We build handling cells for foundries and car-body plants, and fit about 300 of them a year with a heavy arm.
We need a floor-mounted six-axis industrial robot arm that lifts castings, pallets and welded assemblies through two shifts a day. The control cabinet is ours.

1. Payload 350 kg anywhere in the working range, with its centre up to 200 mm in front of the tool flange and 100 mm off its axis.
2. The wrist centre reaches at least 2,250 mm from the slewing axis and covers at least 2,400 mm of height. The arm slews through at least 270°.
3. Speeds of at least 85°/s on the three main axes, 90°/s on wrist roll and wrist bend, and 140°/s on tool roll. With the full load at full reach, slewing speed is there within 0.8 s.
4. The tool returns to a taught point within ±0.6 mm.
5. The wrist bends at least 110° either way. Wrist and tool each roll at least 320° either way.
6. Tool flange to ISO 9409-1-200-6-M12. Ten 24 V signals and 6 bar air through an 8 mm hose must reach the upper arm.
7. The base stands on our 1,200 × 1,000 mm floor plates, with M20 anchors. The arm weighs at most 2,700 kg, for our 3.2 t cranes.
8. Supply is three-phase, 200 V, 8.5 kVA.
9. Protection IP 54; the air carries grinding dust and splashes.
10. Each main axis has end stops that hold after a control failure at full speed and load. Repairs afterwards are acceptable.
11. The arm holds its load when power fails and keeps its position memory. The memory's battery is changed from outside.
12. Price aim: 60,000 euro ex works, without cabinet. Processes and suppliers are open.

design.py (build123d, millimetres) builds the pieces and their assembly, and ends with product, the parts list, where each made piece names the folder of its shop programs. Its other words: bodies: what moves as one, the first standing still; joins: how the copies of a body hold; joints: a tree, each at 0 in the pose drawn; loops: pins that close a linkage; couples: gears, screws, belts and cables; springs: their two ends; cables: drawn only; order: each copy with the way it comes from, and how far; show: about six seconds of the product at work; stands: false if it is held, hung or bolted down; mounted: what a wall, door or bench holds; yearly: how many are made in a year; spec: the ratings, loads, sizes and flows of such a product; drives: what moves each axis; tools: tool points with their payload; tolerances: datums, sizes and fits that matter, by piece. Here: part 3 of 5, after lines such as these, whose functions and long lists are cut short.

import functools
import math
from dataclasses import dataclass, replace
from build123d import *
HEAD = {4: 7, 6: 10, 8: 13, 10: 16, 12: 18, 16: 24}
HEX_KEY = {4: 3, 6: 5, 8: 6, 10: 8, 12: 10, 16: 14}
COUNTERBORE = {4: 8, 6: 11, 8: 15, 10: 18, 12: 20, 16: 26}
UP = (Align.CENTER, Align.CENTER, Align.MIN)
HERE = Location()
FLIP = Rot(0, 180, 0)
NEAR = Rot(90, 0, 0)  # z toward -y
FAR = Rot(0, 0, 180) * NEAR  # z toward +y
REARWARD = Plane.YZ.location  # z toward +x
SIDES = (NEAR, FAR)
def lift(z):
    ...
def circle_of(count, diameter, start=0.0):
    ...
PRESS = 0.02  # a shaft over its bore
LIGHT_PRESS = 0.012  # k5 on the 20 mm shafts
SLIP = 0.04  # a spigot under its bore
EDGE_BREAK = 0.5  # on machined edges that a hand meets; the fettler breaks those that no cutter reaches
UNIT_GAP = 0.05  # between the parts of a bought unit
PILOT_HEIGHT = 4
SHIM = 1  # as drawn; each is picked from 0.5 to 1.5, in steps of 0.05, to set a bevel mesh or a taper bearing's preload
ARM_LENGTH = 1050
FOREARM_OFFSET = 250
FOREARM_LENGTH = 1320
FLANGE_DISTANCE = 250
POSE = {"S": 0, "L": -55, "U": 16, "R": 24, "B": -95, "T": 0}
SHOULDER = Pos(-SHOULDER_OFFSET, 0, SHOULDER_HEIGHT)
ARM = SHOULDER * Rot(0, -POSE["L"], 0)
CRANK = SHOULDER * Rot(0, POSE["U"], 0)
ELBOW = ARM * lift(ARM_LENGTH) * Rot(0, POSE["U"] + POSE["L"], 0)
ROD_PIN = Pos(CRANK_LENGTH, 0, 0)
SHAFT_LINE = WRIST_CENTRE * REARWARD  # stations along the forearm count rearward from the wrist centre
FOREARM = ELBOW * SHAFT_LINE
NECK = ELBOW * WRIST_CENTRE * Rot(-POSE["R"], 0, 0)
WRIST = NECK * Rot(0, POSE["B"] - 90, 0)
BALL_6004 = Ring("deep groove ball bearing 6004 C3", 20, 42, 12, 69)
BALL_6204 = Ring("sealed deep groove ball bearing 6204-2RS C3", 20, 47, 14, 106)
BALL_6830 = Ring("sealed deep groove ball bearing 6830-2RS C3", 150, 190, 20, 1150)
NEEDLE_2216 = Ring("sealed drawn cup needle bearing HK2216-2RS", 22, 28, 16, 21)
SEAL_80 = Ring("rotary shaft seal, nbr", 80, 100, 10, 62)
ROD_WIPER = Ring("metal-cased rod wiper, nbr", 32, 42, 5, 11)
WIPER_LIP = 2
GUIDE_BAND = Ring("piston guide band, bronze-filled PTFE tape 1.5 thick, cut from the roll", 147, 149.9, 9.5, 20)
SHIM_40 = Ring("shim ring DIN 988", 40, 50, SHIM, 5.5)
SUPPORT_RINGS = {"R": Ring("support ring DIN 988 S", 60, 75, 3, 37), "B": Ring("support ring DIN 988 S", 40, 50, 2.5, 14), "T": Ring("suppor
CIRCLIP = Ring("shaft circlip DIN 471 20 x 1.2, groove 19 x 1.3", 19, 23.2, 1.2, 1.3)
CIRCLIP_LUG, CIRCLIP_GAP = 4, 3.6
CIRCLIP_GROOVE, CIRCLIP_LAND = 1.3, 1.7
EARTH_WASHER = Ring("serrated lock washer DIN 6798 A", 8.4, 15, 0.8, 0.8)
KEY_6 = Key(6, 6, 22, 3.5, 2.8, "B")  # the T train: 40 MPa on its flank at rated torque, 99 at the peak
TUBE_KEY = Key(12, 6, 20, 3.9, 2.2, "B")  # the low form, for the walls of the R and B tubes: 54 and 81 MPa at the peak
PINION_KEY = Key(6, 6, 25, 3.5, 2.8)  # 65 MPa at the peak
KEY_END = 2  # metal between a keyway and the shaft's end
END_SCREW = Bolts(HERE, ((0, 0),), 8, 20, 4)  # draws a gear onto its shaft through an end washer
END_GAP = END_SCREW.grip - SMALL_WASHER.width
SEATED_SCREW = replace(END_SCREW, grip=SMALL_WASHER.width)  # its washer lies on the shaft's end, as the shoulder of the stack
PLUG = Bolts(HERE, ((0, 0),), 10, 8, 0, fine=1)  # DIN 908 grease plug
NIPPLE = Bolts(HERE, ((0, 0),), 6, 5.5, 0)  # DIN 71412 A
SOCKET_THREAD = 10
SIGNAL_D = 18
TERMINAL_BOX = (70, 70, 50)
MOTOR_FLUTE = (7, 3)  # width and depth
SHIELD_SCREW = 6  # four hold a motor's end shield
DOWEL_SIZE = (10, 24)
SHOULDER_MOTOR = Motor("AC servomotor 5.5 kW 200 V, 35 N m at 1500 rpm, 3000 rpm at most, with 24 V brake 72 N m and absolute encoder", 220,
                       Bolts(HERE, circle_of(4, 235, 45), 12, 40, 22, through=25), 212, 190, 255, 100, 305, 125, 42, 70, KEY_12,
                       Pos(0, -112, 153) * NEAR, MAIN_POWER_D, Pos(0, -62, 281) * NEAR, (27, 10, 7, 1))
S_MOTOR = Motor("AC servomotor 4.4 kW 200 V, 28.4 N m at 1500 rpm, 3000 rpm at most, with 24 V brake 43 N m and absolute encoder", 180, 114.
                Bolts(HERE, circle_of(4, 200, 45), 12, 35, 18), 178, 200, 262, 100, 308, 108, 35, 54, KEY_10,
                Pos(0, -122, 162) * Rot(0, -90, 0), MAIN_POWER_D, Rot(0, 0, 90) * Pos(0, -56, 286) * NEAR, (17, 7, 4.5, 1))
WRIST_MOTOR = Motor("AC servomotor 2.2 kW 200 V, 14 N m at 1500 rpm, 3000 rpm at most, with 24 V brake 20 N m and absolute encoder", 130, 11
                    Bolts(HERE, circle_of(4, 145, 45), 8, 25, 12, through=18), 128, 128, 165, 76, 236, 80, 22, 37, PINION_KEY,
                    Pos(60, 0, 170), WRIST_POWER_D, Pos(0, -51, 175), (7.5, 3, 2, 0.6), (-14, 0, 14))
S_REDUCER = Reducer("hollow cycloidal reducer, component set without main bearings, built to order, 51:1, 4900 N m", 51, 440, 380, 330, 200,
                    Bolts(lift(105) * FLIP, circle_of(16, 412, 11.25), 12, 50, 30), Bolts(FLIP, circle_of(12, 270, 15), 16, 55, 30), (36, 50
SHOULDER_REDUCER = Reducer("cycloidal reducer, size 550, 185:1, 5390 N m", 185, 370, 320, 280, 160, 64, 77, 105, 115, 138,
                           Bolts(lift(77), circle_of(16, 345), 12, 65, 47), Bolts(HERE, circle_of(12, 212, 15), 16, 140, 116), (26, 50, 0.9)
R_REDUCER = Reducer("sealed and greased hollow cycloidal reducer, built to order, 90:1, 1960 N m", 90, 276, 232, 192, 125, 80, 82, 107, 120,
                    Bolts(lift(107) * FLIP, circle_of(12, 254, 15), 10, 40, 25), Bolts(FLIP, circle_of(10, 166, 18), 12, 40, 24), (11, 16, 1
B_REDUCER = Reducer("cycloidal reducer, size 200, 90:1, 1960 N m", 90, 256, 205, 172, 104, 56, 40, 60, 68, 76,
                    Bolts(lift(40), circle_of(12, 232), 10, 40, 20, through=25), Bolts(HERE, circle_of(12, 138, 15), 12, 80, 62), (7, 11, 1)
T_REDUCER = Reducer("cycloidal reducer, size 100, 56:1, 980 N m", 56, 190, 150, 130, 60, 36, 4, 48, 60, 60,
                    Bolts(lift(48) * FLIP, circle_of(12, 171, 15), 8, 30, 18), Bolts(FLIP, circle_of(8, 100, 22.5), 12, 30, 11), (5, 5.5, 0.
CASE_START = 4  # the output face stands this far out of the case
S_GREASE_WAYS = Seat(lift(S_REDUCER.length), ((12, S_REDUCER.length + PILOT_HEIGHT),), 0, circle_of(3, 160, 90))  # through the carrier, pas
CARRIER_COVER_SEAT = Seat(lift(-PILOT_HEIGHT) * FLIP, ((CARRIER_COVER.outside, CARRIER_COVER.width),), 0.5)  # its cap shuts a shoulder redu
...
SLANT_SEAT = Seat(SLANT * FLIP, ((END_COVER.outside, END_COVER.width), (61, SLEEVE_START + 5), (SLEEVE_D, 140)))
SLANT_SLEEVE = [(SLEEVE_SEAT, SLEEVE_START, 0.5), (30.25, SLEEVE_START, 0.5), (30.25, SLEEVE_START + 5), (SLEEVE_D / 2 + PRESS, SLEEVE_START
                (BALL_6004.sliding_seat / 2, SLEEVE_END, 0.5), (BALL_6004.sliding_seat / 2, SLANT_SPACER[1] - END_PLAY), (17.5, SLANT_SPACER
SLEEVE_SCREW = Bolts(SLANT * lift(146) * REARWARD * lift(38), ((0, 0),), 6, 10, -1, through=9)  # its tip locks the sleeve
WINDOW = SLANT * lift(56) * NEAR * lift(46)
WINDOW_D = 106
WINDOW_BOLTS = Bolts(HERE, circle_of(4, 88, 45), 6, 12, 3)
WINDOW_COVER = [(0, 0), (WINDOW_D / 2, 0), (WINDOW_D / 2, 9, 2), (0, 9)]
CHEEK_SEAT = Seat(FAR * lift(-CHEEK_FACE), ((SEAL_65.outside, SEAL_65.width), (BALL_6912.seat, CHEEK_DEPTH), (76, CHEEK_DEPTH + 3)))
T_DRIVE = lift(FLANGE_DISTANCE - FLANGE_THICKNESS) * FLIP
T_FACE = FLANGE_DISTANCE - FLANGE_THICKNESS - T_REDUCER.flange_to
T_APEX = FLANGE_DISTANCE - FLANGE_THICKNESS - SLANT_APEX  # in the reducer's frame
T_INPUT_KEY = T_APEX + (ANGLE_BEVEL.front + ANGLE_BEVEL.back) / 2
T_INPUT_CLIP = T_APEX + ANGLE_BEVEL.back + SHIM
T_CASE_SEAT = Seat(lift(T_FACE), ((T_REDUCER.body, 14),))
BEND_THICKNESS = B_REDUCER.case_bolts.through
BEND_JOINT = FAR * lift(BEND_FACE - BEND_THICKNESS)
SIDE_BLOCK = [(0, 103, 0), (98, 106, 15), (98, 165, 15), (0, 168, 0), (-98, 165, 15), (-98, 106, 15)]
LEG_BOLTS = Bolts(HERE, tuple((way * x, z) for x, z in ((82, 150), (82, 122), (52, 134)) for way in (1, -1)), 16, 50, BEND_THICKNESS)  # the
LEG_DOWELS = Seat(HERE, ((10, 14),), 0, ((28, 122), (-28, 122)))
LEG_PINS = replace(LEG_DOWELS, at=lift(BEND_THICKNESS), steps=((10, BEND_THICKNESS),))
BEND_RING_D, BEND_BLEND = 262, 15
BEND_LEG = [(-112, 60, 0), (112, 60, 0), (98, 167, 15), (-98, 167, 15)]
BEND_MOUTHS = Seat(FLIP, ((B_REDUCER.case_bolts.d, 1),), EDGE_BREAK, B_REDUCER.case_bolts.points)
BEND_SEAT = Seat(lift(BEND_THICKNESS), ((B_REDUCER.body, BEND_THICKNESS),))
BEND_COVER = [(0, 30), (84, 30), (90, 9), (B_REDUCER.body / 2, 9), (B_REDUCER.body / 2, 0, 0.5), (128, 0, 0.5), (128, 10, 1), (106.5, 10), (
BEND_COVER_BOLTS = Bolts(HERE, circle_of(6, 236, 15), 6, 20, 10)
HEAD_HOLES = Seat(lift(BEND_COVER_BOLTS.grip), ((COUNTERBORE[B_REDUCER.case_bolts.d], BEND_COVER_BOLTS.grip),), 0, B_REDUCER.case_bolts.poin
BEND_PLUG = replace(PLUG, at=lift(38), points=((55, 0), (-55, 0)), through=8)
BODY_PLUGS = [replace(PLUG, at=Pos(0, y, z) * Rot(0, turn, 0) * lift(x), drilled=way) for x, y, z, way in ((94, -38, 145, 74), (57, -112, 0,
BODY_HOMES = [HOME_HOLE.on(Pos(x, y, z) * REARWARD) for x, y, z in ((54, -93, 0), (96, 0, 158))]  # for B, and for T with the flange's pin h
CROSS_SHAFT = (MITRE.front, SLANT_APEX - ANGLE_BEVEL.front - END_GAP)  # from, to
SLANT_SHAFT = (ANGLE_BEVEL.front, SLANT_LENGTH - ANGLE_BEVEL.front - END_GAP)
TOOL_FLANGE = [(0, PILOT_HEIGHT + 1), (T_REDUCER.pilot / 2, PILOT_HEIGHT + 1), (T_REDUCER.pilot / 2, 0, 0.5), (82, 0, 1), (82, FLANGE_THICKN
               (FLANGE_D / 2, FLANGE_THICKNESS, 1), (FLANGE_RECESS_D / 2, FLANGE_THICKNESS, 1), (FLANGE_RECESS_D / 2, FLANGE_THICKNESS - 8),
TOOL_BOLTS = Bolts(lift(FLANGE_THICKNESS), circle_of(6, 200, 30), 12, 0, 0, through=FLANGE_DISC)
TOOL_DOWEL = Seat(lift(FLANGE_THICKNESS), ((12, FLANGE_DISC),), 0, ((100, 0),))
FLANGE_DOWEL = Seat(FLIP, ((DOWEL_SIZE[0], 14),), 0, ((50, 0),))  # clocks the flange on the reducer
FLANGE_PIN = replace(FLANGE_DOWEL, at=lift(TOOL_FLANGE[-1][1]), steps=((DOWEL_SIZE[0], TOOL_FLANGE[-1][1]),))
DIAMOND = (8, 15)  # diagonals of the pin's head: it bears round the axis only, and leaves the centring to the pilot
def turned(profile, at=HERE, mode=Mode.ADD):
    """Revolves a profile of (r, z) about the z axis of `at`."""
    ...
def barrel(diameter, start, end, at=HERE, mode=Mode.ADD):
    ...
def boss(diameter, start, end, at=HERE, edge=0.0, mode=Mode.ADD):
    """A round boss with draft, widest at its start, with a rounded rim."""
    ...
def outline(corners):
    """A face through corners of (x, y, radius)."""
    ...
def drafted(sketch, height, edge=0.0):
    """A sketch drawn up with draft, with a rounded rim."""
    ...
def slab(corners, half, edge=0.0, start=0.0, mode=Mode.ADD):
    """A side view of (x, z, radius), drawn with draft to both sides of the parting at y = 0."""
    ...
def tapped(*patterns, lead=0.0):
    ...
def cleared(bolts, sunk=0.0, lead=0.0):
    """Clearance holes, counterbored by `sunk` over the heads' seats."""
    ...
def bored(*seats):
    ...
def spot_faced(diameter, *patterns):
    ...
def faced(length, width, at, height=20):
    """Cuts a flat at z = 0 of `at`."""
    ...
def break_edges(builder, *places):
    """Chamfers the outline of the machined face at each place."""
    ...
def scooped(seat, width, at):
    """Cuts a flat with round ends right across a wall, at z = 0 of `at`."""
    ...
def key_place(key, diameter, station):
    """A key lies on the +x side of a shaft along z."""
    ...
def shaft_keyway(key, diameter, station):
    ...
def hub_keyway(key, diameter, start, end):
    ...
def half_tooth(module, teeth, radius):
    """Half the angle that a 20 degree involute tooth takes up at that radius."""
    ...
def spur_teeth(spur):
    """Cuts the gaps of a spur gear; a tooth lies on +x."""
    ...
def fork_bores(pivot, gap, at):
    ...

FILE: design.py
# Balancers
@functools.cache
def balancer_head_skin():
    with BuildPart() as skin:
        turned([(0, CAN_START - 30), (CAN_D / 2 + 2, CAN_START - 18, 2), (CAN_D / 2 + 2, CAN_START + 4), (0, CAN_START + 4)])
        slab(HEAD_LUG, EYE_WIDTH / 2, 4)
    return skin.part


def make_balancer_head():
    with BuildPart() as head:
        add(balancer_head_skin())
        spigot = (CAN_PILOT - SLIP) / 2
        turned([(spigot, 0), (CAN_D, 0), (CAN_D, 4), (spigot - 1, 4), (spigot, 3)], lift(CAN_START), Mode.SUBTRACT)
        bored(EYE_SEAT)
        cleared(HEAD_BOLTS, 14)
        spot_faced(NIPPLE_SEAT_D, HEAD_NIPPLE)
        tapped(HEAD_NIPPLE)
    return head.part


def make_balancer_tube():
    with BuildPart() as tube:
        turned(CAN_TUBE)
        tapped(HEAD_BOLTS.on(lift(-CAN_START)), FRONT_BOLTS.on(lift(CAN_LENGTH)))
    return tube.part


def grease_groove(diameter):
    barrel(diameter, GROOVE_AT - GROOVE_WIDTH / 2, GROOVE_AT + GROOVE_WIDTH / 2, mode=Mode.SUBTRACT)


def make_balancer_plate():
    with BuildPart() as plate:
        turned(FRONT_PLATE)
        grease_groove(PLATE_GROOVE_D)
        cleared(FRONT_BOLTS)
        tapped(BUSH_NIPPLE)
    return plate.part


def make_guide_bush():
    with BuildPart() as bush:
        turned(GUIDE_BUSH)
        grease_groove(BUSH_GROOVE_D)
        bored(*BUSH_HOLES)
    return bush.part


def make_balancer_rod():
    with BuildPart() as rod:
        turned(PISTON_ROD)
    return rod.part


def make_spring_disc():
    with BuildPart() as disc:
        turned(SPRING_DISC)
        turned([(GUIDE_BAND.bore / 2, 0), (CAN_BORE / 2, 0), (CAN_BORE / 2, BAND_GROOVE), (GUIDE_BAND.bore / 2, BAND_GROOVE)], lift(BAND_AT), Mode.SUBTRACT)
        bored(*AIR_HOLES)
    return disc.part


def coil_spring(name):
    coil, (start, end) = SPRINGS[name], SPRING_ENDS[name]
    with BuildPart() as spring:
        Cylinder(coil["outer"] / 2, end - start, align=UP)
        Hole(coil["outer"] / 2 - coil["wire"])
    return spring.part


def make_balancer_spring():
    return coil_spring("Balancer spring")


def make_inner_spring():
    return coil_spring("Inner spring")


def rod_eye_outline():
    with BuildSketch() as eye:
        Circle(EYE_D / 2)
        Rectangle(EYE_WIDTH, EYE_NECK, align=(Align.CENTER, Align.MIN))
        fillet(eye.vertices().filter_by(lambda v: 1 < v.Y < EYE_NECK - 1), 16)
    return eye.sketch


def make_rod_eye():
    with BuildPart() as eye:
        extrude(NEAR * rod_eye_outline(), EYE_WIDTH / 2, both=True)
        bored(EYE_SEAT, EYE_GREASE_WAY)
        tapped(EYE_THREAD, EYE_NIPPLE)
    return eye.part


def make_balancer_pin():
    with BuildPart() as pin:
        turned(BALANCER_PIN)
        tapped(PIN_BOLT)
    return pin.part


def make_pin_cap():
    with BuildPart() as cap:
        turned(PIN_CAP)
    return cap.part


# Elbow casing and forearm
@functools.cache
def elbow_casing_skin():
    front, rear = CASING_BOX - FOREARM_LENGTH, CASING_REAR - FOREARM_LENGTH + 11
    with BuildPart() as skin:
        slab(CASING_SIDE, CASING_HALF, 10)
        slab(TAIL_PANEL, CASING_HALF + 10, 7)
        slab(TAIL_RIB, CASING_HALF + 7, 4)
        for half, bottom, top in (LOWER_BOX, (*UPPER_BOX[:2], UPPER_BOX[2] + 5)):
            slab([(x, FOREARM_OFFSET + z, 12) for x, z in ((front, bottom), (rear, bottom), (rear, top), (front, top))], half, 7)
            if half > CASING_HALF:
                fillet(skin.edges(Select.NEW), BOX_FILLET)
            front, rear = front - 10, rear - 3
        web = extrude(SHAFT_LINE * lift(CASING_BOX + 10) * outline(BOX_WEB), CASING_REAR - CASING_BOX - 6, mode=Mode.PRIVATE)
        add([web, web.mirror(Plane.XZ)])
        turned([(0, CASING_FRONT), (CASING_RING_D / 2, CASING_FRONT), (CASING_RING_D / 2, CASING_BOX - 6), (84, CASING_BOX + 26), (0, CASING_BOX + 36)], SHAFT_LINE)
        for side in SIDES:
            boss(CASING_HUB_D, 0, CASING_HUB_HALF, side)
            boss(150, 0, CASING_HALF + 2, ROD_PIN * side, 6)
            boss(ROD_PIVOT.cap + 8, 20, ROD_PIVOT.face, ROD_PIN * side)
    return skin.part


@functools.cache
def elbow_casing_room():
    """The cable way from the window before the hub to the top of the tail, and the rod's fork"""
    with BuildPart() as room:
        slab(CASING_ROOM, CASING_HALF - 18, 10)
        for side in SIDES:
            barrel(124, CASING_HUB_HALF - 50, CASING_HUB_HALF, side, Mode.SUBTRACT)
        barrel(SEAL_80.bore + 6, 50 - CASING_HUB_HALF, CASING_HUB_HALF - 50, NEAR)
        slab(CASING_SLOT, FORK_GAP, 5)
        slab(CASING_POCKET, CASING_HALF - 22, 8)
        with BuildSketch(Plane(CASING_INLET * lift(10))):
            RectangleRounded(*HUB_WINDOW_SIZE)
        extrude(amount=-40)
        slab(CASING_OUTLET, 58, 8)
        slab(TAIL_HOLE, 42, 8)
        for side in SIDES:
            boss(SEAL_80.bore - 6, 0, CASING_HUB_HALF + 30, side)
            boss(ROD_PIVOT.cored, 0, ROD_PIVOT.face + 30, ROD_PIN * side)
    return room.part


@functools.cache
def elbow_gear_room():
    """The room for the three gears and their pinions"""
    with BuildPart() as room:
        barrel(GEAR_BORE, CASING_FRONT - 50, CASING_REAR + 50, SHAFT_LINE)
        for motor in WRIST_MOTORS:
            barrel(PINION_ROOM_D, 1153 - WRIST_MOTOR_FACE + 30 * (motor is not WRIST_MOTORS[0]), 32, SHAFT_LINE * motor)
    return room.part


def make_elbow_casing():
    with BuildPart() as casing:
        add(elbow_casing_skin())
        add(elbow_casing_room(), mode=Mode.SUBTRACT)
        add(elbow_gear_room(), mode=Mode.SUBTRACT)
        faced(320, 300, SHAFT_LINE * Pos(0, 30, CASING_REAR))
        faced(200, 200, GUARD_BOLTS.on(SHAFT_LINE).at)
        scooped(TAIL_SEAT, 2 * LOWER_BOX[0], TAIL_COVER_AT)
        break_edges(casing, FOREARM_PILOT.on(SHAFT_LINE).at, *[ROD_PIN * side * lift(ROD_PIVOT.face) for side in SIDES], *[side * lift(CASING_HUB_HALF) for side in SIDES])
        bored(FOREARM_PILOT.on(SHAFT_LINE), WRIST_PLATE_DOWELS.on(SHAFT_LINE), *[ELBOW_PIN_SEAT.on(side) for side in SIDES])
        spot_faced(PORT_SEAT_D, *CASING_PORTS.values())
        tapped(FOREARM_BOLTS.on(SHAFT_LINE), WRIST_PLATE_BOLTS.on(SHAFT_LINE), GUARD_BOLTS.on(SHAFT_LINE), TAIL_COVER_BOLTS.on(TAIL_COVER_AT), *CASING_PLUGS, *CASING_PORTS.values())
        fork_bores(ROD_PIVOT, FORK_GAP, ROD_PIN)
    return casing.part


def wrist_plate_outline():
    (wide, bottom, step), (narrow, _, top) = LOWER_BOX, UPPER_BOX
    half = [(wide, bottom, 10), (wide, step, 10), (narrow, step, BOX_BLEND), (narrow, top - 1, 10)]
    return outline(half + [(-x, y, r) for x, y, r in reversed(half)])


def make_wrist_motor_plate():
    """The casing's rear wall is a plate of its own, since the tail stands in the spindle's way"""
    with BuildPart() as plate:
        extrude(lift(CASING_REAR) * wrist_plate_outline(), WRIST_MOTOR_FACE - CASING_REAR)
        bored(T_SHAFT_SEAT, WRIST_PLATE_PINS, *[WRIST_MOTOR_SEAT.on(motor) for motor in WRIST_MOTORS])
        cleared(WRIST_PLATE_BOLTS, 10)
        tapped(*[WRIST_MOTOR.bolts.on(motor) for motor in WRIST_MOTORS])
    return plate.part


def make_motor_guard():
    width, height, length = GUARD_SIZE
    with BuildPart() as guard:
        with BuildSketch():
            for grow, mode in ((GUARD_SHEET, Mode.ADD), (0, Mode.SUBTRACT)):
                half, radius = width / 2 - GUARD_SHEET + grow, GUARD_SHEET + grow
                add(outline([(half, -height, 0), (half, grow, radius), (-half, grow, radius), (-half, -height, 0)]), mode=mode)
        extrude(amount=length)
        cleared(GUARD_BOLTS.on(GUARD_AT.inverse()))
    return guard.part


def make_tail_cover():
    with BuildPart() as cover:
        with BuildSketch():
            RectangleRounded(*TAIL_COVER_SIZE)
        extrude(amount=GUARD_SHEET)
        cleared(TAIL_COVER_BOLTS)
    return cover.part


def pinion_profile(axis):
    """The motor's shaft fills the rear of the bore; a longer pinion is counterbored for the end screw."""
    length, bore = PINION_LENGTH[axis], WRIST_MOTOR.shaft / 2
    seat, tip = length - PINION_LENGTH["T"], PINION_TEETH.module * (PINION_TEETH.teeth / 2 + 1)
    front = [(bore, seat), (15, seat), (15, 0, 0.5)] if seat else [(bore, 0)]
    return front + [(tip, 0, 0.5), (tip, PINION_TEETH.end, 0.5), (21, PINION_TEETH.end), (21, length, 1), (bore, length, 0.5)]


def wrist_pinion(axis):
    with BuildPart() as pinion:
        turned(pinion_profile(axis))
        spur_teeth(PINION_TEETH)
        hub_keyway(PINION_KEY, WRIST_MOTOR.shaft, 0, PINION_LENGTH[axis])
    return pinion.part


def wrist_gear(axis):
    stations = [point[1] for point in WRIST_GEARS[axis]]
    with BuildPart() as gear:
        turned(WRIST_GEARS[axis])
        spur_teeth(GEAR_TEETH[axis])
        hub_keyway(SHAFT_KEY[axis], DRIVE_SHAFTS[axis][0], min(stations), max(stations))
    return gear.part


def drive_shaft_profile(axis):
    outside, bore, start, end = DRIVE_SHAFTS[axis]
    seat, middle, front, rear = (outside + (PRESS if bore else LIGHT_PRESS)) / 2, DRAWN_D[axis] / 2, FRONT_STEP[axis], REAR_STEP[axis]
    journal, journal_end = NEEDLE_2216.bore / 2, JOURNAL_ZONE[1]
    shoulder = [(journal, front, 0.4), (journal, journal_end), (middle, journal_end)] if axis == "T" else [(middle, front)]
    return [(bore / 2, start), (seat, start, 0.4), (seat, front), *shoulder, (middle, rear), (seat, rear), (seat, end, 0.4), (bore / 2, end)]


def drive_shaft(axis):
    with BuildPart() as shaft:
        turned(drive_shaft_profile(axis))
        for station in SHAFT_KEYS[axis]:
            shaft_keyway(SHAFT_KEY[axis], DRIVE_SHAFTS[axis][0], station)
        if axis == "B":
            bored(NEEDLE_SEAT)
        if axis == "T":
            tapped(T_SHAFT_SCREW)
    return shaft.part


def make_r_pinion():
    return wrist_pinion("R")


def make_b_pinion():
    return wrist_pinion("B")


def make_t_pinion():
    return wrist_pinion("T")


def make_r_gear():
    return wrist_gear("R")


def make_b_gear():
    return wrist_gear("B")


def make_t_gear():
    return wrist_gear("T")


def make_r_shaft():
    return drive_shaft("R")


def make_b_shaft():
    return drive_shaft("B")


def make_t_shaft():
    return drive_shaft("T")


@functools.cache
def forearm_skin():
    with BuildPart() as skin:
        turned(FOREARM_SKIN)
        for bolts in FOREARM_BOSSES:
            for place in bolts.places():
                boss(24, -25, 0, place, 3)
    return skin.part


def make_forearm():
    with BuildPart() as forearm:
        add(forearm_skin())
        turned(FOREARM_ROOM, mode=Mode.SUBTRACT)
        spigot = (FOREARM_PILOT.steps[0][0] - SLIP) / 2
        turned([(spigot, CASING_FRONT), (130, CASING_FRONT), (130, FOREARM_REAR), (spigot - 1, FOREARM_REAR), (spigot, FOREARM_REAR - 1)], mode=Mode.SUBTRACT)
        break_edges(forearm, R_CASE_SEAT.at, lift(FOREARM_FLANGE) * FLIP, lift(CASING_FRONT))
        bored(R_CASE_SEAT, R_SHAFT_SEAT, FOREARM_HOME)
        cleared(FOREARM_BOLTS)
        tapped(R_REDUCER.case_bolts.on(R_DRIVE), RETAINER_BOLTS)
        tapped(*FOREARM_BOSSES, lead=EDGE_BREAK)
    return forearm.part


def make_bearing_retainer():
    with BuildPart() as retainer:
        turned(RETAINER)
        cleared(RETAINER_BOLTS)
    return retainer.part


# Wrist
@functools.cache
def wrist_neck_skin():
    with BuildPart() as skin:
        turned(NECK_SKIN, REARWARD)
        turned(KNUCKLE, FAR)
        rib = drafted(outline(NECK_RIB), 9, 4)
        add([rib, rib.mirror(Plane.XY)])
        for plug in NECK_PLUGS:
            boss(PLUG_BOSS_D, -10, 0, plug.at, 2)
    return skin.part


@functools.cache
def wrist_neck_room():
    """Room for the quill and the two bevel pairs"""
    with BuildPart() as room:
        barrel(94, 29, R_DRIVE_AT + 50, REARWARD)
        barrel(98, -KNUCKLE_FLOOR, KNUCKLE_FACE + 50, FAR)
    return room.part


def make_wrist_neck():
    with BuildPart() as neck:
        add(wrist_neck_skin())
        add(wrist_neck_room(), mode=Mode.SUBTRACT)
        (land, face), (seat, root), (tip, step) = STUB
        turned([(land / 2, face), (STUB_RELIEF_D / 2, face), (STUB_RELIEF_D / 2, STUB_END), (tip / 2, STUB_END), (tip / 2, step), (seat / 2, step, 1), (seat / 2, root), (land / 2, root, 1)], NEAR, Mode.SUBTRACT)
        break_edges(neck, NECK_BACK)
        bored(B_PILOT, NECK_PILOT, *CROSS_SEATS, *NECK_HOMES)
        cleared(R_REDUCER.output_bolts.on(REARWARD * R_DRIVE))
        tapped(B_REDUCER.output_bolts.on(B_DRIVE), *NECK_PLUGS)
    return neck.part


def make_bevel_quill():
    with BuildPart() as quill:
        turned(QUILL)
        cleared(QUILL_BOLTS.on(R_DRIVE))
    return quill.part


def short_shaft_profile(start, end):
    radius = (BALL_6004.bore + LIGHT_PRESS) / 2
    return [(0, start), (radius, start, 0.5), (radius, end, 0.5), (0, end)]


def short_shaft_keys(start, end):
    return start + KEY_6.length / 2, end - KEY_6.length / 2


def short_shaft(start, end):
    with BuildPart() as shaft:
        turned(short_shaft_profile(start, end))
        for station in short_shaft_keys(start, end):
            shaft_keyway(KEY_6, BALL_6004.bore, station)
        tapped(SEATED_SCREW.on(lift(start) * FLIP), END_SCREW.on(lift(end)))
    return shaft.part


def make_cross_shaft():
    return short_shaft(*CROSS_SHAFT)


def make_slant_shaft():
    return short_shaft(*SLANT_SHAFT)


def spacer_profile(start, end):
    inside, outside = (d / 2 for d in SPACER_D)
    return [(inside, start, 0.3), (outside, start, 0.3), (outside, end, 0.3), (inside, end, 0.3)]


def bearing_spacer(start, end):
    with BuildPart() as spacer:
        turned(spacer_profile(start, end))
    return spacer.part


def make_cross_spacer():
    return bearing_spacer(*CROSS_SPACER)


def make_slant_spacer():
    return bearing_spacer(*SLANT_SPACER)


def make_slant_sleeve():
    with BuildPart() as sleeve:
        turned(SLANT_SLEEVE)
    return sleeve.part


@functools.cache
def wrist_body_skin():
    with BuildPart() as skin:
        turned([(0, 82), (16, 86), (96, 143, 3), (96, T_FACE), (0, T_FACE)])
        turned([(0, 0), (38, 0), (38, 196), (0, 196)], SLANT)
        turned([(0, CHEEK_FACE), (CHEEK_R, CHEEK_FACE), (CHEEK_R, 126, 8), (34, 152), (0, 158)], NEAR)
        turned([(0, -70), (30, -66), (WINDOW_D / 2, -24), (WINDOW_D / 2, 0), (0, 0)], WINDOW)
        with BuildSketch(Plane(BEND_JOINT)) as block:
            add(outline(SIDE_BLOCK))
        with BuildSketch(Plane(BEND_JOINT * lift(-40))):
            add(block.sketch_local)
        with BuildSketch(Plane(BEND_JOINT * lift(-70))):
            add(outline([(0.64 * x, 120 + 0.5 * (z - 100), r / 2) for x, z, r in SIDE_BLOCK]))
        loft(ruled=True)
        for plug in BODY_PLUGS:
            boss(PLUG_BOSS_D, -24, 0, plug.at, 2)
    return skin.part


@functools.cache
def wrist_body_room():
    """The gear chambers at both ends of the slanted shaft"""
    with BuildPart() as room:
        turned([(0, -40), (36, -40), (36, 0), (27, 0), (27, 134), (30, 139), (30, SLANT_LENGTH), (0, SLANT_LENGTH)], SLANT)
        barrel(62, 30, 142, NEAR)
        barrel(46, -40, 30, WINDOW * Pos(0, -10))
        turned([(0, 91), (11, 91), (19, 95), (32, 106), (32, 122), (50, 150), (70, T_FACE - 11), (70, T_FACE + 40), (0, T_FACE + 40)])
    return room.part


def make_wrist_body():
    with BuildPart() as body:
        add(wrist_body_skin())
        add(wrist_body_room(), mode=Mode.SUBTRACT)
        faced(200, 2 * FLANGE_DISTANCE, BEND_JOINT)
        break_edges(body, T_CASE_SEAT.at, WINDOW)
        bored(T_CASE_SEAT, CHEEK_SEAT, SLANT_SEAT, LEG_DOWELS.on(BEND_JOINT), *BODY_HOMES)
        tapped(T_REDUCER.case_bolts.on(T_DRIVE), LEG_BOLTS.on(BEND_JOINT), WINDOW_BOLTS.on(WINDOW), SLEEVE_SCREW, *BODY_PLUGS)
    return body.part


def bend_housing_outline():
    with BuildSketch() as ring:
        Circle(BEND_RING_D / 2)
        add(outline(BEND_LEG))
        fillet(ring.vertices().filter_by(lambda v: abs(math.hypot(v.X, v.Y) - BEND_RING_D / 2) < 0.01 and v.Y > 1), BEND_BLEND)
    return ring.sketch

def make_bend_housing():
    with BuildPart() as housing:
        add(drafted(bend_housing_outline(), BEND_THICKNESS))
        break_edges(housing, FLIP, BEND_SEAT.at)
        bored(BEND_SEAT, LEG_PINS, BEND_MOUTHS)
        cleared(LEG_BOLTS)
        tapped(replace(B_REDUCER.case_bolts, at=lift(BEND_THICKNESS)))
    return housing.part


def make_bend_cover():
    with BuildPart() as cover:
        turned(BEND_COVER)
        bored(HEAD_HOLES)
        cleared(BEND_COVER_BOLTS)
        tapped(BEND_PLUG)
    return cover.part


def make_gear_cover():
    with BuildPart() as cover:
        turned(WINDOW_COVER)
        cleared(WINDOW_BOLTS, WINDOW_BOLTS.d)
    return cover.part


def make_tool_flange():
    with BuildPart() as flange:
        turned(TOOL_FLANGE)
        cleared(T_REDUCER.output_bolts.on(FLIP), TOOL_FLANGE[-1][1] - T_REDUCER.output_bolts.grip)
        bored(TOOL_DOWEL, FLANGE_PIN)
        tapped(TOOL_BOLTS)
    return flange.part


# Bought units and standard parts
@functools.cache
def make_screw(d, length):
    with BuildPart() as screw:
        turned([(0, -length), (d / 2, -length, min(0.6, d / 10)), (d / 2, 0), (HEAD[d] / 2, 0), (HEAD[d] / 2, d, 0.09 * d), (0, d)])
        with BuildSketch(Plane.XY.offset(d)):
            RegularPolygon(HEX_KEY[d] / 2, 6, major_radius=False)
        extrude(amount=-0.55 * d, mode=Mode.SUBTRACT)
    return screw.part


def make_set_screw(bolts):
    with BuildPart() as screw:
        turned([(0, -bolts.length), (bolts.d / 2, -bolts.length, 0.6), (bolts.d / 2, 0), (0, 0)])
        with BuildSketch():
            RegularPolygon(bolts.d / 4, 6, major_radius=False)
        extrude(amount=-0.65 * bolts.d, mode=Mode.SUBTRACT)
    return screw.part


def clip_middle(diameter):
    """Where a clip holds its bundle, which runs along z there."""
    return Pos(diameter / 2 + CLIP_WALL + CLIP_TAB, 0, diameter / 2 + CLIP_WALL) * NEAR


def make_cable_clip(diameter):
    with BuildPart() as clip:
        with Locations((-CLIP_WIDTH / 2, 0)):
            Box(clip_middle(diameter).position.X + CLIP_WIDTH / 2, CLIP_WIDTH, CLIP_BOLT.grip, align=(Align.MIN, Align.CENTER, Align.MIN))
        barrel(diameter + 2 * CLIP_WALL - 1, -CLIP_WIDTH / 2, CLIP_WIDTH / 2, clip_middle(diameter))
        barrel(diameter, -CLIP_WIDTH, CLIP_WIDTH, clip_middle(diameter), Mode.SUBTRACT)
        cleared(CLIP_BOLT)
    return clip.part


def make_earth_lug():
    with BuildPart() as lug:
        barrel(2 * EARTH_BOLTS[0].d, 0, LUG_SHEET)
        Box(LUG_BARREL, LUG_LENGTH, LUG_SHEET, align=(Align.CENTER, Align.MAX, Align.MIN))
        barrel(LUG_BARREL - 0.5, LUG_LENGTH - 10, LUG_LENGTH, lift(LUG_BARREL / 2) * NEAR)
        Hole(EARTH_WASHER.bore / 2)
    return lug.part


def motor_key_station(motor):
    return KEY_END + motor.key.length / 2 - motor.shaft_length


def socket(at, diameter):
    barrel(diameter + 4, -10, 0, at)
    barrel(diameter, 0, SOCKET_THREAD, at)


def make_motor_stator(motor):
    with BuildPart() as stator:
        with BuildSketch():
            RectangleRounded(motor.frame, motor.frame, motor.frame / 6)
        extrude(amount=motor.bolts.grip)
        with BuildSketch() as body:
            RegularPolygon(motor.body / 2, 8, major_radius=False, rotation=22.5)
            fillet(body.vertices(), 10)
        extrude(amount=motor.stator_end)
        for across in motor.flutes:
            with PolarLocations(motor.body / 2, 4), Locations((0, across, motor.bolts.grip + 8)):
                Box(2 * MOTOR_FLUTE[1], MOTOR_FLUTE[0], motor.stator_end - motor.bolts.grip - 16, align=UP, mode=Mode.SUBTRACT)
        barrel(motor.spigot - SLIP, -PILOT_HEIGHT, 0)
        if motor.power_at.position.Z < motor.stator_end:
            with Locations(motor.power_at * FLIP):
                Box(*TERMINAL_BOX, align=UP)
            socket(motor.power_at, motor.power_d)
        barrel(motor.shaft + 6 + 2 * UNIT_GAP, -PILOT_HEIGHT, motor.stator_end, mode=Mode.SUBTRACT)
        barrel(motor.rotor + 1.5, 24 - UNIT_GAP, motor.stator_end - 12 + UNIT_GAP, mode=Mode.SUBTRACT)
        cleared(motor.bolts)
    return stator.part


def make_motor_rotor(motor):
    with BuildPart() as rotor:
        turned([(0, -motor.shaft_length), (motor.shaft / 2, -motor.shaft_length, 0.5), (motor.shaft / 2, -SHAFT_COLLAR), (motor.shaft / 2 + 3, -SHAFT_COLLAR), (motor.shaft / 2 + 3, motor.brake_end + 12), (0, motor.brake_end + 12)])
        barrel(motor.rotor, 24, motor.stator_end - 12)
        shaft_keyway(motor.key, motor.shaft, motor_key_station(motor))
        tapped(END_SCREW.on(lift(-motor.shaft_length) * FLIP))
    return rotor.part


def make_motor_brake(motor):
    with BuildPart() as brake:
        with BuildSketch(Plane.XY.offset(motor.stator_end)) as body:
            RegularPolygon(motor.body / 2 - 1, 8, major_radius=False, rotation=22.5)
            fillet(body.vertices(), motor.body / 4)
        extrude(amount=motor.brake_end - motor.stator_end)
        chamfer(brake.faces().sort_by(Axis.Z)[0].edges(), 2)
        Hole(motor.shaft / 2 + 3 + UNIT_GAP, motor.encoder_end)
        add([Pos(x, y, motor.brake_end) * make_screw(SHIELD_SCREW, 10) for x, y in circle_of(4, 0.8 * motor.body, 45)])
        if motor.power_at.position.Z > motor.stator_end:
            socket(motor.power_at, motor.power_d)
    return brake.part


def make_motor_encoder(motor):
    with BuildPart() as encoder:
        boss(motor.encoder, motor.brake_end, motor.encoder_end, edge=7)
        socket(motor.signal_at, SIGNAL_D)
        x, y, z = (motor.signal_at * lift(-5)).position
        with Locations((0.8 * x, 0.8 * y, z)):
            Box(20, 20, 10)
        barrel(motor.shaft + 7, motor.brake_end, motor.brake_end + 13, mode=Mode.SUBTRACT)
    return encoder.part


def make_cable_plug(diameter):
    with BuildPart() as plug:
        r, length = diameter / 2, plug_length(diameter)
        turned([(0, SOCKET_THREAD), (r, SOCKET_THREAD), (r, 1), (r + 3, 1), (r + 3, 18, 1), (r + 1, 18), (r + 1, length - 14), (r - 2, length - 10), (r - 2, length, 1), (0, length)])
    return plug.part


def plug_length(diameter):
    return 30 + diameter


def make_reducer_case(reducer):
    """The pin ring."""
    inside, third, play = reducer.carrier / 2 + UNIT_GAP, reducer.case_end // 3, reducer.end_float or UNIT_GAP
    with BuildPart() as case:
        barrel(reducer.body - SLIP, CASE_START, reducer.case_end)
        barrel(reducer.flange, reducer.flange_from, reducer.flange_to)
        chamfer(case.edges().filter_by(GeomType.CIRCLE).group_by(SortBy.RADIUS)[-1], 1)
        turned([(0, 0), (inside, 0), (inside, third + play), (inside - 3, third + play), (inside - 3, 2 * third - play), (inside, 2 * third - play), (inside, reducer.length), (0, reducer.length)], mode=Mode.SUBTRACT)
        cleared(reducer.case_bolts, max(0, reducer.flange_to - reducer.flange_from - reducer.case_bolts.grip))
        if reducer is R_REDUCER:
            spot_faced(16, *R_PLUGS)
            tapped(*R_PLUGS)
        if reducer is T_REDUCER:  # its screws lie in open flutes
            with BuildSketch(Plane(reducer.case_bolts.at * lift(reducer.case_bolts.grip))):
                for x, y in reducer.case_bolts.points:
                    with Locations(Pos(x, y) * Rot(0, 0, math.degrees(math.atan2(y, x)))):
                        Rectangle(reducer.flange - reducer.body, COUNTERBORE[reducer.case_bolts.d], align=(Align.MIN, Align.CENTER))
            extrude(amount=reducer.flange_to, mode=Mode.SUBTRACT)
    return case.part


def make_b_reducer_case():
    """This case turns with the wrist, and its end shield carries the input shaft."""
    inside, start, end = B_REDUCER.carrier / 2 + UNIT_GAP, B_REDUCER.case_end, B_REDUCER.length + 1
    with BuildPart() as case:
        add(make_reducer_case(B_REDUCER))
        turned([(inside, start), (inside + 3, start), (inside - 3, end + 4), (B_REDUCER.bore / 2, end + 4), (B_REDUCER.bore / 2, end), (inside - 6, end)])
        cleared(B_REDUCER.output_bolts.on((WRIST * B_DRIVE).inverse() * NECK * B_DRIVE), B_REDUCER.length)
        tapped(BEND_COVER_BOLTS.on(lift(B_REDUCER.flange_to)))
    return case.part


def bolted_through(reducer):
    return Plane(reducer.output_bolts.at).z_dir.Z > 0


def make_reducer_output(reducer):
    """The carrier, with its crankshafts, lobed discs and planet gears."""
    outside, inside, third = reducer.carrier / 2, reducer.bore / 2, reducer.case_end // 3
    with BuildPart() as output:
        turned([(inside, -PILOT_HEIGHT), ((reducer.pilot - SLIP) / 2, -PILOT_HEIGHT, 0.5), ((reducer.pilot - SLIP) / 2, 0), (outside, 0), (outside, third), (outside - 3, third), (outside - 3, 2 * third), (outside, 2 * third),
                (outside, reducer.case_end - 1), (0.9 * outside, reducer.length), (inside, reducer.length), (inside, 40), (inside + 3, 40), (inside + 3, 30), (inside, 30)])
        if bolted_through(reducer):
            cleared(reducer.output_bolts, reducer.length)
        else:
            tapped(reducer.output_bolts)
        if reducer is S_REDUCER:
            bored(S_GREASE_WAYS)
        if reducer is R_REDUCER:
            tapped(QUILL_BOLTS)
        if reducer is SHOULDER_REDUCER:
            bored(CARRIER_COVER_SEAT)
        if reducer is T_REDUCER:
            bored(FLANGE_DOWEL)
    return output.part


def input_journal(reducer, end):
    """The part of an input shaft that runs in the carrier."""
    barrel(reducer.bore - 2 * UNIT_GAP, 10, end)
    barrel(reducer.bore + 5, 30 + UNIT_GAP, 40 - UNIT_GAP)


def make_s_reducer_input():
    with BuildPart() as sleeve:
        input_journal(S_REDUCER, S_SLEEVE_TOP)
        barrel(150, S_SLEEVE_TOP - CENTRE_BOLTS.through, S_SLEEVE_TOP)
        barrel(100 - SLIP, S_SLEEVE_TOP, S_SLEEVE_TOP + 3)
        Hole(43)
        tapped(CENTRE_BOLTS.on(lift(S_SLEEVE_TOP)))
    return sleeve.part


def make_shoulder_reducer_input():
    """The input gear that comes with the reducer, in the motor's frame."""
    end = -SHOULDER_MOTOR.shaft_length
    with BuildPart() as gear:
        turned([(21, -SHAFT_COLLAR - END_GAP), (31, -SHAFT_COLLAR - END_GAP, 1), (31, end - END_SCREW.grip, 1), (4.5, end - END_SCREW.grip), (4.5, end), (21, end)])
        hub_keyway(SHOULDER_MOTOR.key, SHOULDER_MOTOR.shaft, end, 0)
    return gear.part


def make_r_reducer_input():
    outside, bore, start, _ = DRIVE_SHAFTS["R"]
    with BuildPart() as sleeve:
        input_journal(R_REDUCER, 140)
        Hole(bore / 2 + 2)
        barrel(outside + PRESS + SLIP, start - R_DRIVE_AT - 2, 140, mode=Mode.SUBTRACT)
        hub_keyway(TUBE_KEY, outside, start - R_DRIVE_AT, 140)
    return sleeve.part


def make_b_reducer_input():
    with BuildPart() as shaft:
        input_journal(B_REDUCER, B_REDUCER.length + 5)
        barrel(SHIM_40.outside, BEND_BEVEL.back + SHIM - KNUCKLE_FACE, 10)
        barrel(BEND_BEVEL.bore + PRESS, DRIVE_SHAFTS["B"][2] - KNUCKLE_FACE, 10)
        shaft_keyway(TUBE_KEY, BEND_BEVEL.bore, SHAFT_KEYS["B"][0] - KNUCKLE_FACE)
        tapped(B_INPUT_SCREW)
    return shaft.part


def make_t_reducer_input():
    with BuildPart() as shaft:
        input_journal(T_REDUCER, T_REDUCER.length)
        barrel(26, 10, T_APEX + ANGLE_BEVEL.front - SHIM)
        seat, groove, end = (ANGLE_BEVEL.bore + LIGHT_PRESS) / 2, CIRCLIP.bore / 2, CIRCLIP_GROOVE + CIRCLIP_LAND
        turned([(0, -40), (seat, -40), (seat, 0), (groove, 0), (groove, CIRCLIP_GROOVE), (seat, CIRCLIP_GROOVE), (seat, end, 0.3), (0, end)], lift(T_INPUT_CLIP))
        shaft_keyway(KEY_6, ANGLE_BEVEL.bore, T_INPUT_KEY)
    return shaft.part


def make_bevel_gear(bevel):
    """Straight teeth with the profile of the back cone's spur gear; a tooth lies on +x."""
    cone = math.radians(bevel.cone)
    distance = bevel.module * bevel.teeth / 2 / math.sin(cone)
    spread, inner = distance * math.tan(cone), 1 - bevel.face / distance

    def heel(height, share=1.0):
        return share * (distance * math.sin(cone) + height * math.cos(cone)), share * (distance * math.cos(cone) - height * math.sin(cone))

    def gap(share):
        points = []
        for side in (1, -1):
            for height in [bevel.module * h for h in (-1.25, -0.6, 0, 0.5, 1.2)][::side]:
                virtual = 2 * spread / bevel.module
                angle = side * (math.pi / virtual - half_tooth(bevel.module, virtual, spread + height))
                x, z = heel((spread + height) * math.cos(angle) - spread, share)
                points.append((x, share * (spread + height) * math.sin(angle), z))
        return Face(Wire.make_polygon(points))

    tip, root = bevel.module, -1.6 * bevel.module
    with BuildPart() as space:
        loft([gap(inner - 0.02), gap(1.02)], ruled=True)
    with BuildPart() as gear:
        turned([(bevel.bore / 2, bevel.front), (heel(root, inner)[0] - 1, bevel.front), heel(root, inner), heel(tip, inner), heel(tip), heel(root), (bevel.hub / 2, heel(root)[1] + 2),
                (bevel.hub / 2, bevel.back - bevel.boss_length), (bevel.boss / 2, bevel.back - bevel.boss_length), (bevel.boss / 2, bevel.back, bevel.lead), (bevel.bore / 2, bevel.back)])
        with PolarLocations(0, bevel.teeth, 180 / bevel.teeth):
            add(space.part, mode=Mode.SUBTRACT)
        hub_keyway(TUBE_KEY if bevel is BEND_BEVEL else KEY_6, bevel.bore, 0, bevel.back)
        if bevel is BEND_BEVEL:
            barrel(BALL_6204.seat, 0, BEND_FLOOR, mode=Mode.SUBTRACT)
    return gear.part


def race(ring):
    """The line between a bearing's two rings; the balls or rollers count with the outer one."""
    land, width = ring.bore / 2 + (ring.outside - ring.bore) / 6, ring.width
    return [(land, 0), (land, 0.3 * width), (land - 1, 0.3 * width), (land - 1, 0.7 * width), (land, 0.7 * width), (land, width)]


def make_inner_ring(ring):
    with BuildPart() as inner:
        turned([(ring.bore / 2, ring.width, 0.5), (ring.bore / 2, 0, 0.5), *race(ring)])
    return inner.part


def make_outer_ring(ring):
    land, width = ring.outside / 2 - (ring.outside - ring.bore) / 7, ring.width
    inside = [(r + UNIT_GAP, z + shift) for (r, z), shift in zip(race(ring), (0.5, UNIT_GAP, UNIT_GAP, -UNIT_GAP, -UNIT_GAP, -0.5))]
    with BuildPart() as outer:
        turned([*inside, (land, width - 0.5), (land, width), (ring.outside / 2, width, 0.5), (ring.outside / 2, 0, 0.5), (land, 0), (land, 0.5)])
    return outer.part


def make_needle_bearing(ring):
    """Cup, needles and seals as one ring, with the play that it has once it is pressed in"""
    inside, outside = (ring.bore + SLIP) / 2, ring.outside / 2
    with BuildPart() as bearing:
        turned([(inside, 0, 0.5), (outside, 0, 0.8), (outside, ring.width, 0.8), (inside, ring.width, 0.5)])
    return bearing.part


def make_taper_cone(ring):
    """Inner ring, rollers and cage; its back lies at z = width."""
    half = math.radians(ring.race - ring.lean)
    slope, long = math.tan(math.radians(ring.lean) - half), 0.68 * ring.cone
    low, high = ring.width - 0.87 * ring.cone, ring.width - 0.19 * ring.cone
    small, large = ((z - ring.apex) * slope + UNIT_GAP for z in (low, high))
    cage, sheet = (ring.bore + ring.outside) / 4 + 0.2 * ring.roller, 0.12 * ring.roller
    flare, rib = 0.41 * ring.cone * math.tan(math.radians(ring.lean)), large + 0.35 * ring.roller
    with BuildPart() as cone:
        with Locations(lift((low + high) / 2)):
            Cone(cage - flare, cage + flare, 0.82 * ring.cone)
            Cone(cage - flare - sheet, cage + flare - sheet, 0.82 * ring.cone, mode=Mode.SUBTRACT)
        with PolarLocations(0, ring.rollers), Locations(lift(ring.apex) * Rot(0, ring.lean, 0) * lift(ring.middle)):
            Cone((ring.middle - long / 2) * math.tan(half), (ring.middle + long / 2) * math.tan(half), long)
        turned([(ring.bore / 2, ring.width - ring.cone), (small + sheet, ring.width - ring.cone), (small + sheet, low), (small, low), (large, high), (rib, high), (rib, ring.width), (ring.bore / 2, ring.width, 1)])
    return cone.part


def make_taper_cup(ring):
    """Its back lies on z = 0."""
    small, large = (SLIP + (z - ring.apex) * math.tan(math.radians(ring.race)) for z in (0, ring.cup))
    with BuildPart() as cup:
        turned([(small, 0), (ring.outside / 2, 0, 1), (ring.outside / 2, ring.cup), (large, ring.cup)])
    return cup.part


def slew_race(gap):
    middle, radius = (SLEW_TOP - SLEW_SEAT) / 2, SLEW_D[1] / 2 + gap
    return [(radius, middle - 10), (radius + 10, middle), (radius, middle + 10)]


def make_slewing_inner_ring():
    top = SLEW_TOP - SLEW_SEAT - SLEW_STEP
    with BuildPart() as ring:
        turned([(SLEW_D[0] / 2, top, 1), (SLEW_D[0] / 2, 0, 1), (SLEW_D[1] / 2, 0), *slew_race(0), (SLEW_D[1] / 2, top)])
        cleared(replace(SLEW_BOLTS, at=HERE), top)
    return ring.part


def make_slewing_outer_ring():
    top = SLEW_TOP - SLEW_SEAT
    with BuildPart() as ring:
        turned([(SLEW_D[2] / 2, top, 1), (SLEW_D[2] / 2, SLEW_STEP, 2), (SLEW_D[1] / 2 + UNIT_GAP, SLEW_STEP), *slew_race(UNIT_GAP), (SLEW_D[1] / 2 + UNIT_GAP, top)])
        spot_faced(16, *SLEW_PLUGS)
        tapped(TURRET_BOLTS.on(lift(-SLEW_SEAT)), *SLEW_PLUGS)
    return ring.part


def make_shaft_seal(seal):
    r, outside, width = seal.bore / 2, (seal.outside + SLIP) / 2, seal.width
    with BuildPart() as ring:
        turned([(r + 2, 0), (outside, 0, 0.5), (outside, width, 0.5), (outside - 2.5, width), (outside - 2.5, 2.5), (r + 3.5, 2.5), (r + 3, width - 1), (r + 1.5, width - 1), (r, 0.7 * width)])
    return ring.part


def make_rod_wiper():
    r, outside, width = PISTON_D / 2 - SLIP, (ROD_WIPER.outside + SLIP) / 2, ROD_WIPER.width
    with BuildPart() as wiper:
        turned([(r + 1.5, 0), (outside, 0, 0.5), (outside, width), (r + 2.5, width), (r + 0.8, width + WIPER_LIP), (r, width + WIPER_LIP)])
    return wiper.part


def make_sealing_cap(cover):
    with BuildPart() as cap:
        barrel(cover.outside, 0, cover.width)
        barrel(cover.outside - 5, 0, cover.width - 2, mode=Mode.SUBTRACT)
    return cap.part


def make_washer(washer):
    with BuildPart() as disc:
        barrel(washer.outside, 0, washer.width)
        Hole(washer.bore / 2)
    return disc.part


def make_circlip():
    inside, across = CIRCLIP.bore / 2, (CIRCLIP_GAP + CIRCLIP_LUG) / 2
    with BuildPart() as clip:
        with BuildSketch():
            Rectangle(CIRCLIP_GAP + 2 * CIRCLIP_LUG, CIRCLIP.outside, align=(Align.CENTER, Align.MAX))
            Circle(inside + CIRCLIP_LUG, mode=Mode.INTERSECT)
            with Locations((0, 0.5)):
                Circle(CIRCLIP.outside / 2)
            Circle(inside, mode=Mode.SUBTRACT)
            Rectangle(CIRCLIP_GAP, CIRCLIP.outside, align=(Align.CENTER, Align.MAX), mode=Mode.SUBTRACT)
            with Locations((-across, -inside - 1.4), (across, -inside - 1.4)):
                Circle(1, mode=Mode.SUBTRACT)
        extrude(amount=CIRCLIP.width)
    return clip.part


def make_key(key):
    with BuildPart() as bar:
        with BuildSketch():
            (Rectangle if key.form == "B" else SlotOverall)(key.length, key.width)
        extrude(amount=key.height)
    return bar.part


def make_dowel(diameter, length):
    with BuildPart() as dowel:
        barrel(diameter, 0, length)
        chamfer(dowel.edges().filter_by(GeomType.CIRCLE), 0.5)
    return dowel.part


def make_diamond_pin():
    (diameter, shank), = FLANGE_DOWEL.steps
    narrow, wide = (size / 2 for size in DIAMOND)
    with BuildPart() as pin:
        add(make_dowel(diameter - SLIP, DOWEL_SIZE[1]))
        with BuildSketch():
            Polygon((narrow, 0), (0, wide), (-narrow, 0), (0, -wide), align=None)
        extrude(amount=DOWEL_SIZE[1], mode=Mode.INTERSECT)
        add(make_dowel(diameter, shank))
    return pin.part


def make_grease_plug():
    with BuildPart() as plug:
        barrel(PLUG.d, -PLUG.length, 0)
        barrel(14, 0, 3)
        with BuildSketch(Plane.XY.offset(3)):
            RegularPolygon(2.5, 6, major_radius=False)
        extrude(amount=-5, mode=Mode.SUBTRACT)
    return plug.part


def make_grease_nipple():
    with BuildPart() as nipple:
        turned([(0, 3), (1.25, 3), (1.25, -NIPPLE.length), (NIPPLE.d / 2, -NIPPLE.length, 0.6), (NIPPLE.d / 2, 3), (2.45, 4.4), (2.45, 5.8), (3.25, 6.8), (3.25, 7.9), (1.6, 10.5), (0, 10.5)])
        with BuildSketch():
            RegularPolygon(3.5, 6, major_radius=False, rotation=30)
            Circle(2, mode=Mode.SUBTRACT)
        extrude(amount=3)
    return nipple.part


def make_hose_end():
    with BuildPart() as end:
        with BuildSketch():
            RegularPolygon(7, 6, major_radius=False)
        extrude(amount=6)
        barrel(PLUG.d, -PLUG.length, 0)
        barrel(HOSE_D + 3, 6, HOSE_END_LENGTH)
        Hole(HOSE_BORE / 2)
    return end.part


def make_rod_nut():
    with BuildPart() as nut:
        with BuildSketch():
            RegularPolygon(18, 6, major_radius=False)
            Circle(12, mode=Mode.SUBTRACT)
        extrude(amount=21.5)
    return nut.part


def make_lifting_eye():
    """DIN 580 M30."""
    with BuildPart() as eye:
        turned([(0, -EYE_BOLTS.length), (15, -EYE_BOLTS.length, 2), (15, 0), (32, 0), (32, 9), (9, 21), (0, 21)])
        with Locations(lift(55) * NEAR):
            Torus(42, 12)
    return eye.part


def make_stop_pad():
    with BuildPart() as pad:
        Box(*PAD_SIZE, align=UP)
        chamfer(pad.faces().sort_by(Axis.Z)[-1].edges(), 2)
        cleared(PAD_BOLTS, PAD_SIZE[2])
    return pad.part


def make_stop_buffer(length):
    stud = BUFFER_STUD
    with BuildPart() as buffer:
        turned([(0, -stud.length), (stud.d / 2, -stud.length), (stud.d / 2, 0), (BUFFER_D / 2, 0), (BUFFER_D / 2, length, 3), (0, length)])
    return buffer.part


def make_rod_buffer():
    with BuildPart() as buffer:
        barrel(ROD_BUFFER[0], -ROD_BUFFER[1], 0)
        Hole(ROD_BUFFER[2] / 2)
    return buffer.part


def make_tool_port(port):
    """A socket or air coupling that screws into a wall."""
    with BuildPart() as fitting:
        with BuildSketch():
            RegularPolygon(port.d / 2 + 2, 6, major_radius=False, rotation=30)
        extrude(amount=6)
        barrel(port.d, -port.length, 20)
        barrel(port.d - 4, 8, 20, mode=Mode.SUBTRACT)
    return fitting.part


def make_grommet():
    wall, outside = TURRET_HALF - CHEEK_INSIDE, (GROMMET_HOLE + 1) / 2
    with BuildPart() as grommet:
        turned([(GROMMET_BORE / 2, -wall - 6, 2), (outside - 2, -wall - 6), (outside + 2, -wall), (outside, -wall), (outside, 0), (35, 0), (35, 12, 4), (GROMMET_BORE / 2, 12, 3)])
    return grommet.part


def make_harness_connector():
    with BuildPart() as connector:
        with BuildSketch(Plane.XY.offset(INLET_GASKET)):
            RectangleRounded(*INLET_FLANGE)
        extrude(amount=INLET_BOLTS.grip - INLET_GASKET)
        with BuildSketch(Plane.XY.offset(INLET_GASKET)):
            RectangleRounded(41, 118, 5)
        extrude(amount=27)
        with Locations(lift(12)):
            Box(34, 110, 16, align=UP, mode=Mode.SUBTRACT)
        with Locations(lift(-16)):
            Box(33, 104, 16 + INLET_GASKET, align=UP)
        cleared(INLET_BOLTS)
    return connector.part


def make_connector_gasket():
    with BuildPart() as gasket:
        with BuildSketch():
            RectangleRounded(*INLET_FLANGE)
            RectangleRounded(*INLET_CUTOUT, 2, mode=Mode.SUBTRACT)
        extrude(amount=INLET_GASKET_FREE)
        cleared(INLET_BOLTS)
    return gasket.part


def make_standoff():
    with BuildPart() as standoff:
        turned([(0, 0), (4.13, 0, 0.56), (4.13, STANDOFF_HEIGHT, 0.56), (0, STANDOFF_HEIGHT)])
        with BuildSketch():
            RegularPolygon(3.5, 6, major_radius=False, rotation=30)
        extrude(amount=STANDOFF_HEIGHT, mode=Mode.INTERSECT)
        turned([(0, -STANDOFFS.length), (2, -STANDOFFS.length, 0.42), (2, -STUD_RELIEF), (1.55, -STUD_RELIEF), (1.55, 0), (0, 0)])
        barrel(4, STANDOFF_HEIGHT - 8, STANDOFF_HEIGHT, mode=Mode.SUBTRACT)
    return standoff.part


def make_battery_pack():
    with BuildPart() as pack:
        Box(84, 34, BATTERY_BOLTS.grip, align=UP)
        Box(58, 34, 19, align=UP)
        cleared(replace(BATTERY_BOLTS, at=HERE))
    return pack.part


# Where the parts of the drives stand
def meshed(place, pinion, wheel_place, wheel):
    """A motor's place, turned so that its pinion's teeth stand in the wheel's gaps."""
    to_pinion, to_wheel = (wheel_place.inverse() * place).position, (place.inverse() * wheel_place).position
    phase = math.degrees(math.atan2(to_pinion.Y, to_pinion.X)) * wheel.teeth % 360
    return place * Rot(0, 0, math.degrees(math.atan2(to_wheel.Y, to_wheel.X)) - (180 - phase) / pinion.teeth)


def half_pitch(bevel):
    return Rot(0, 0, 180 / bevel.teeth)


AXES = "SLURBT"
OVER = Rot(180, 0, 0)  # turns a gear end for end on its key
NECK_LINE = NECK * REARWARD
MOTORS = dict(zip(AXES, [S_MOTOR] + [SHOULDER_MOTOR] * 2 + [WRIST_MOTOR] * 3))
MOTOR_AT = dict(zip(AXES, [S_MOTOR_AT, *SHOULDER_MOTORS, *[FOREARM * motor for motor in WRIST_MOTORS]]))
ROTOR_AT = {**MOTOR_AT, "S": meshed(S_MOTOR_AT, S_PINION_TEETH, CENTRE_GEAR_AT, CENTRE_TEETH), **{axis: meshed(MOTOR_AT[axis], PINION_TEETH, NECK_LINE, GEAR_TEETH[axis]) for axis in "RBT"}}
SHAFT_END = {axis: ROTOR_AT[axis] * lift(-MOTORS[axis].shaft_length) * FLIP for axis in AXES}
MOTOR_KEY = {axis: ROTOR_AT[axis] * key_place(motor.key, motor.shaft, motor_key_station(motor)) for axis, motor in MOTORS.items()}
SHOULDER_OUTPUTS = [ARM * NEAR * lift(HUB_HALF), CRANK * FAR * lift(HUB_HALF)]
B_INPUT_AT = NECK * B_DRIVE * half_pitch(BEND_BEVEL)
CROSS_AT = NECK * NEAR * half_pitch(MITRE)
BEND_ROLL = Rot(0, 0, POSE["B"] + 90)  # the slanted shaft rolls round the cross shaft as the wrist bends
SLANT_AT = WRIST * SLANT * BEND_ROLL
T_INPUT_AT = WRIST * T_DRIVE * half_pitch(ANGLE_BEVEL) * BEND_ROLL
ANGLE_BEVELS = [CROSS_AT * lift(SLANT_APEX) * OVER, SLANT_AT, SLANT_AT * lift(SLANT_LENGTH) * OVER, T_INPUT_AT * lift(T_APEX)]
# The end screws of the T train: body and pattern
BEVEL_SCREWS = [("T shaft", T_SHAFT_SCREW.on(NECK_LINE)), *[(body, bolts) for body, place, (start, end) in (("cross shaft", CROSS_AT, CROSS_SHAFT), ("slant shaft", SLANT_AT, SLANT_SHAFT))
                                                           for bolts in (SEATED_SCREW.on(place * lift(start) * FLIP), END_SCREW.on(place * lift(end)))]]
BEND_END = B_INPUT_SCREW.on(B_INPUT_AT)
BEND_BEVELS = [NECK_LINE, B_INPUT_AT * lift(-KNUCKLE_FACE)]
MITRES = [NECK_LINE, CROSS_AT]
BEVEL_SHIMS = [*[place * lift(MITRE.back) for place in MITRES], *[place * lift(ANGLE_BEVEL.back) for place in ANGLE_BEVELS], ANGLE_BEVELS[3] * lift(ANGLE_BEVEL.front - SHIM)]
SUPPORTS = {axis: [NECK_LINE * lift(FRONT_STEP[axis] - ring.width)] * (axis in FRONT_BEARING) + [NECK_LINE * lift(REAR_STEP[axis])] for axis, ring in SUPPORT_RINGS.items()}
DRIVE_KEYS = {axis: [NECK_LINE * key_place(SHAFT_KEY[axis], DRIVE_SHAFTS[axis][0], station) for station in SHAFT_KEYS[axis]] for axis in "RBT"}
TUBE_KEYS = [*DRIVE_KEYS["R"], *DRIVE_KEYS["B"], BEND_BEVELS[1] * key_place(TUBE_KEY, BEND_BEVEL.bore, SHAFT_KEYS["B"][0])]
BEVEL_KEYS = [place * key_place(KEY_6, ANGLE_BEVEL.bore, station) for place, stations in ((CROSS_AT, short_shaft_keys(*CROSS_SHAFT)), (SLANT_AT, short_shaft_keys(*SLANT_SHAFT)), (T_INPUT_AT, [T_INPUT_KEY])) for station in stations]
CENTRE_BEARING = lift(GEAR_ROOF)
HUB_BEARING = SHOULDER * FAR * lift(HUB_SPLIT - BALL_6830.width)
R_BEARING = FOREARM * lift(REAR_BEARING["R"])
B_BEARINGS, T_BEARINGS = ([NECK_LINE * lift(end[axis]) for end in (FRONT_BEARING, REAR_BEARING)] for axis in "BT")
SMALL_BEARINGS = [FOREARM * lift(CASING_REAR), CROSS_AT * lift(MITRE.back + SHIM), *[place * lift(ANGLE_BEVEL.back + SHIM) for place in ANGLE_BEVELS[:3]]]
CHEEK_BEARING = NECK * NEAR * lift(STUB_ROOT)
ELBOW_EARS = [ARM * lift(ARM_LENGTH) * side for side in SIDES]

ROD_EARS = [link * ROD_PIN * side for link in (CRANK, ELBOW) for side in SIDES]
DOWELS = [place for holes in (WRIST_PLATE_DOWELS.on(FOREARM), LEG_DOWELS.on(WRIST * BEND_JOINT)) for place in holes.places(-DOWEL_SIZE[1] / 2)]
INNER_WEIGHTS = [CRANK * NEAR * lift(way * (WEIGHT_HALF + (k + 0.5) * LOBE_PLATE) - LOBE_PLATE / 2) for way in (1, -1) for k in range(LOBE_PLATES - 1)]
BEND_COVER_AT = WRIST * B_DRIVE * lift(B_REDUCER.flange_to)
PADS = [FRONT_PAD, *[CRANK * place for place in HORN_PADS]]
HARNESS_GROMMETS = [ARM * HUB_WINDOW * lift(130), ELBOW * CASING_INLET * lift(-GROMMET_SHEET - 2)]
EARTH_LUGS = [bolt.at * lift(EARTH_WASHER.width) for bolt in EARTH_BOLTS]

# Each group of screws: the body that it is in, and its pattern there
SCREWS = {
    "Blanking screw": [("base", LEVELLING_BOLTS)],
    "Stop block screw": [("base", STOP_BOLTS.on(STOP_AT))],
    "Crush tube screw, thread lock": [("base", CRUSH_BOLT.on(STOP_AT * seat)) for seat in CRUSH_SEATS],
    "Cable tube screw": [("base", TUBE_BOLTS.on(lift(S_UNDERSIDE)))],
    "Connector plate screw": [("base", PANEL_BOLTS)],
    "Connector screw": [("base", INLET_BOLTS.on(PANEL * inlet)) for inlet in INLETS],
    "Lid screw": [("base", LID_BOLTS.on(PANEL * HATCH))],
    "Board screw": [("base", BOARD_BOLTS.on(LID)), ("base", BATTERY_BOLTS.on(LID))],
    "Earth screw": [("base", bolt) for bolt in EARTH_BOLTS],
    "Clip screw, thread lock": [(body, CLIP_BOLT.on(clip)) for clips in CLIPS.values() for body, clip in zip(("base", "turret", "lower arm"), clips)],
    "Arm cover screw": [("lower arm", ARM_COVER_BOLTS.on(ARM * ARM_HATCH))],
    "Bracket screw": [("turret", BRACKET_BOLTS.on(BRACKET_AT))],
    "Slewing ring screw": [("base", SLEW_BOLTS)],
    "S output screw": [("base", S_REDUCER.output_bolts.on(S_DRIVE))],
    "S case screw": [("turret", S_REDUCER.case_bolts.on(S_DRIVE))],
    "Turret screw": [("turret", TURRET_BOLTS)],
    "Centre gear screw": [("centre gear", CENTRE_BOLTS.on(CENTRE_GEAR_AT))],
    "S motor screw": [("turret", S_MOTOR.bolts.on(S_MOTOR_AT))],
    "Pinion screw, thread lock": [(f"{axis} rotor", END_SCREW.on(SHAFT_END[axis])) for axis in AXES],
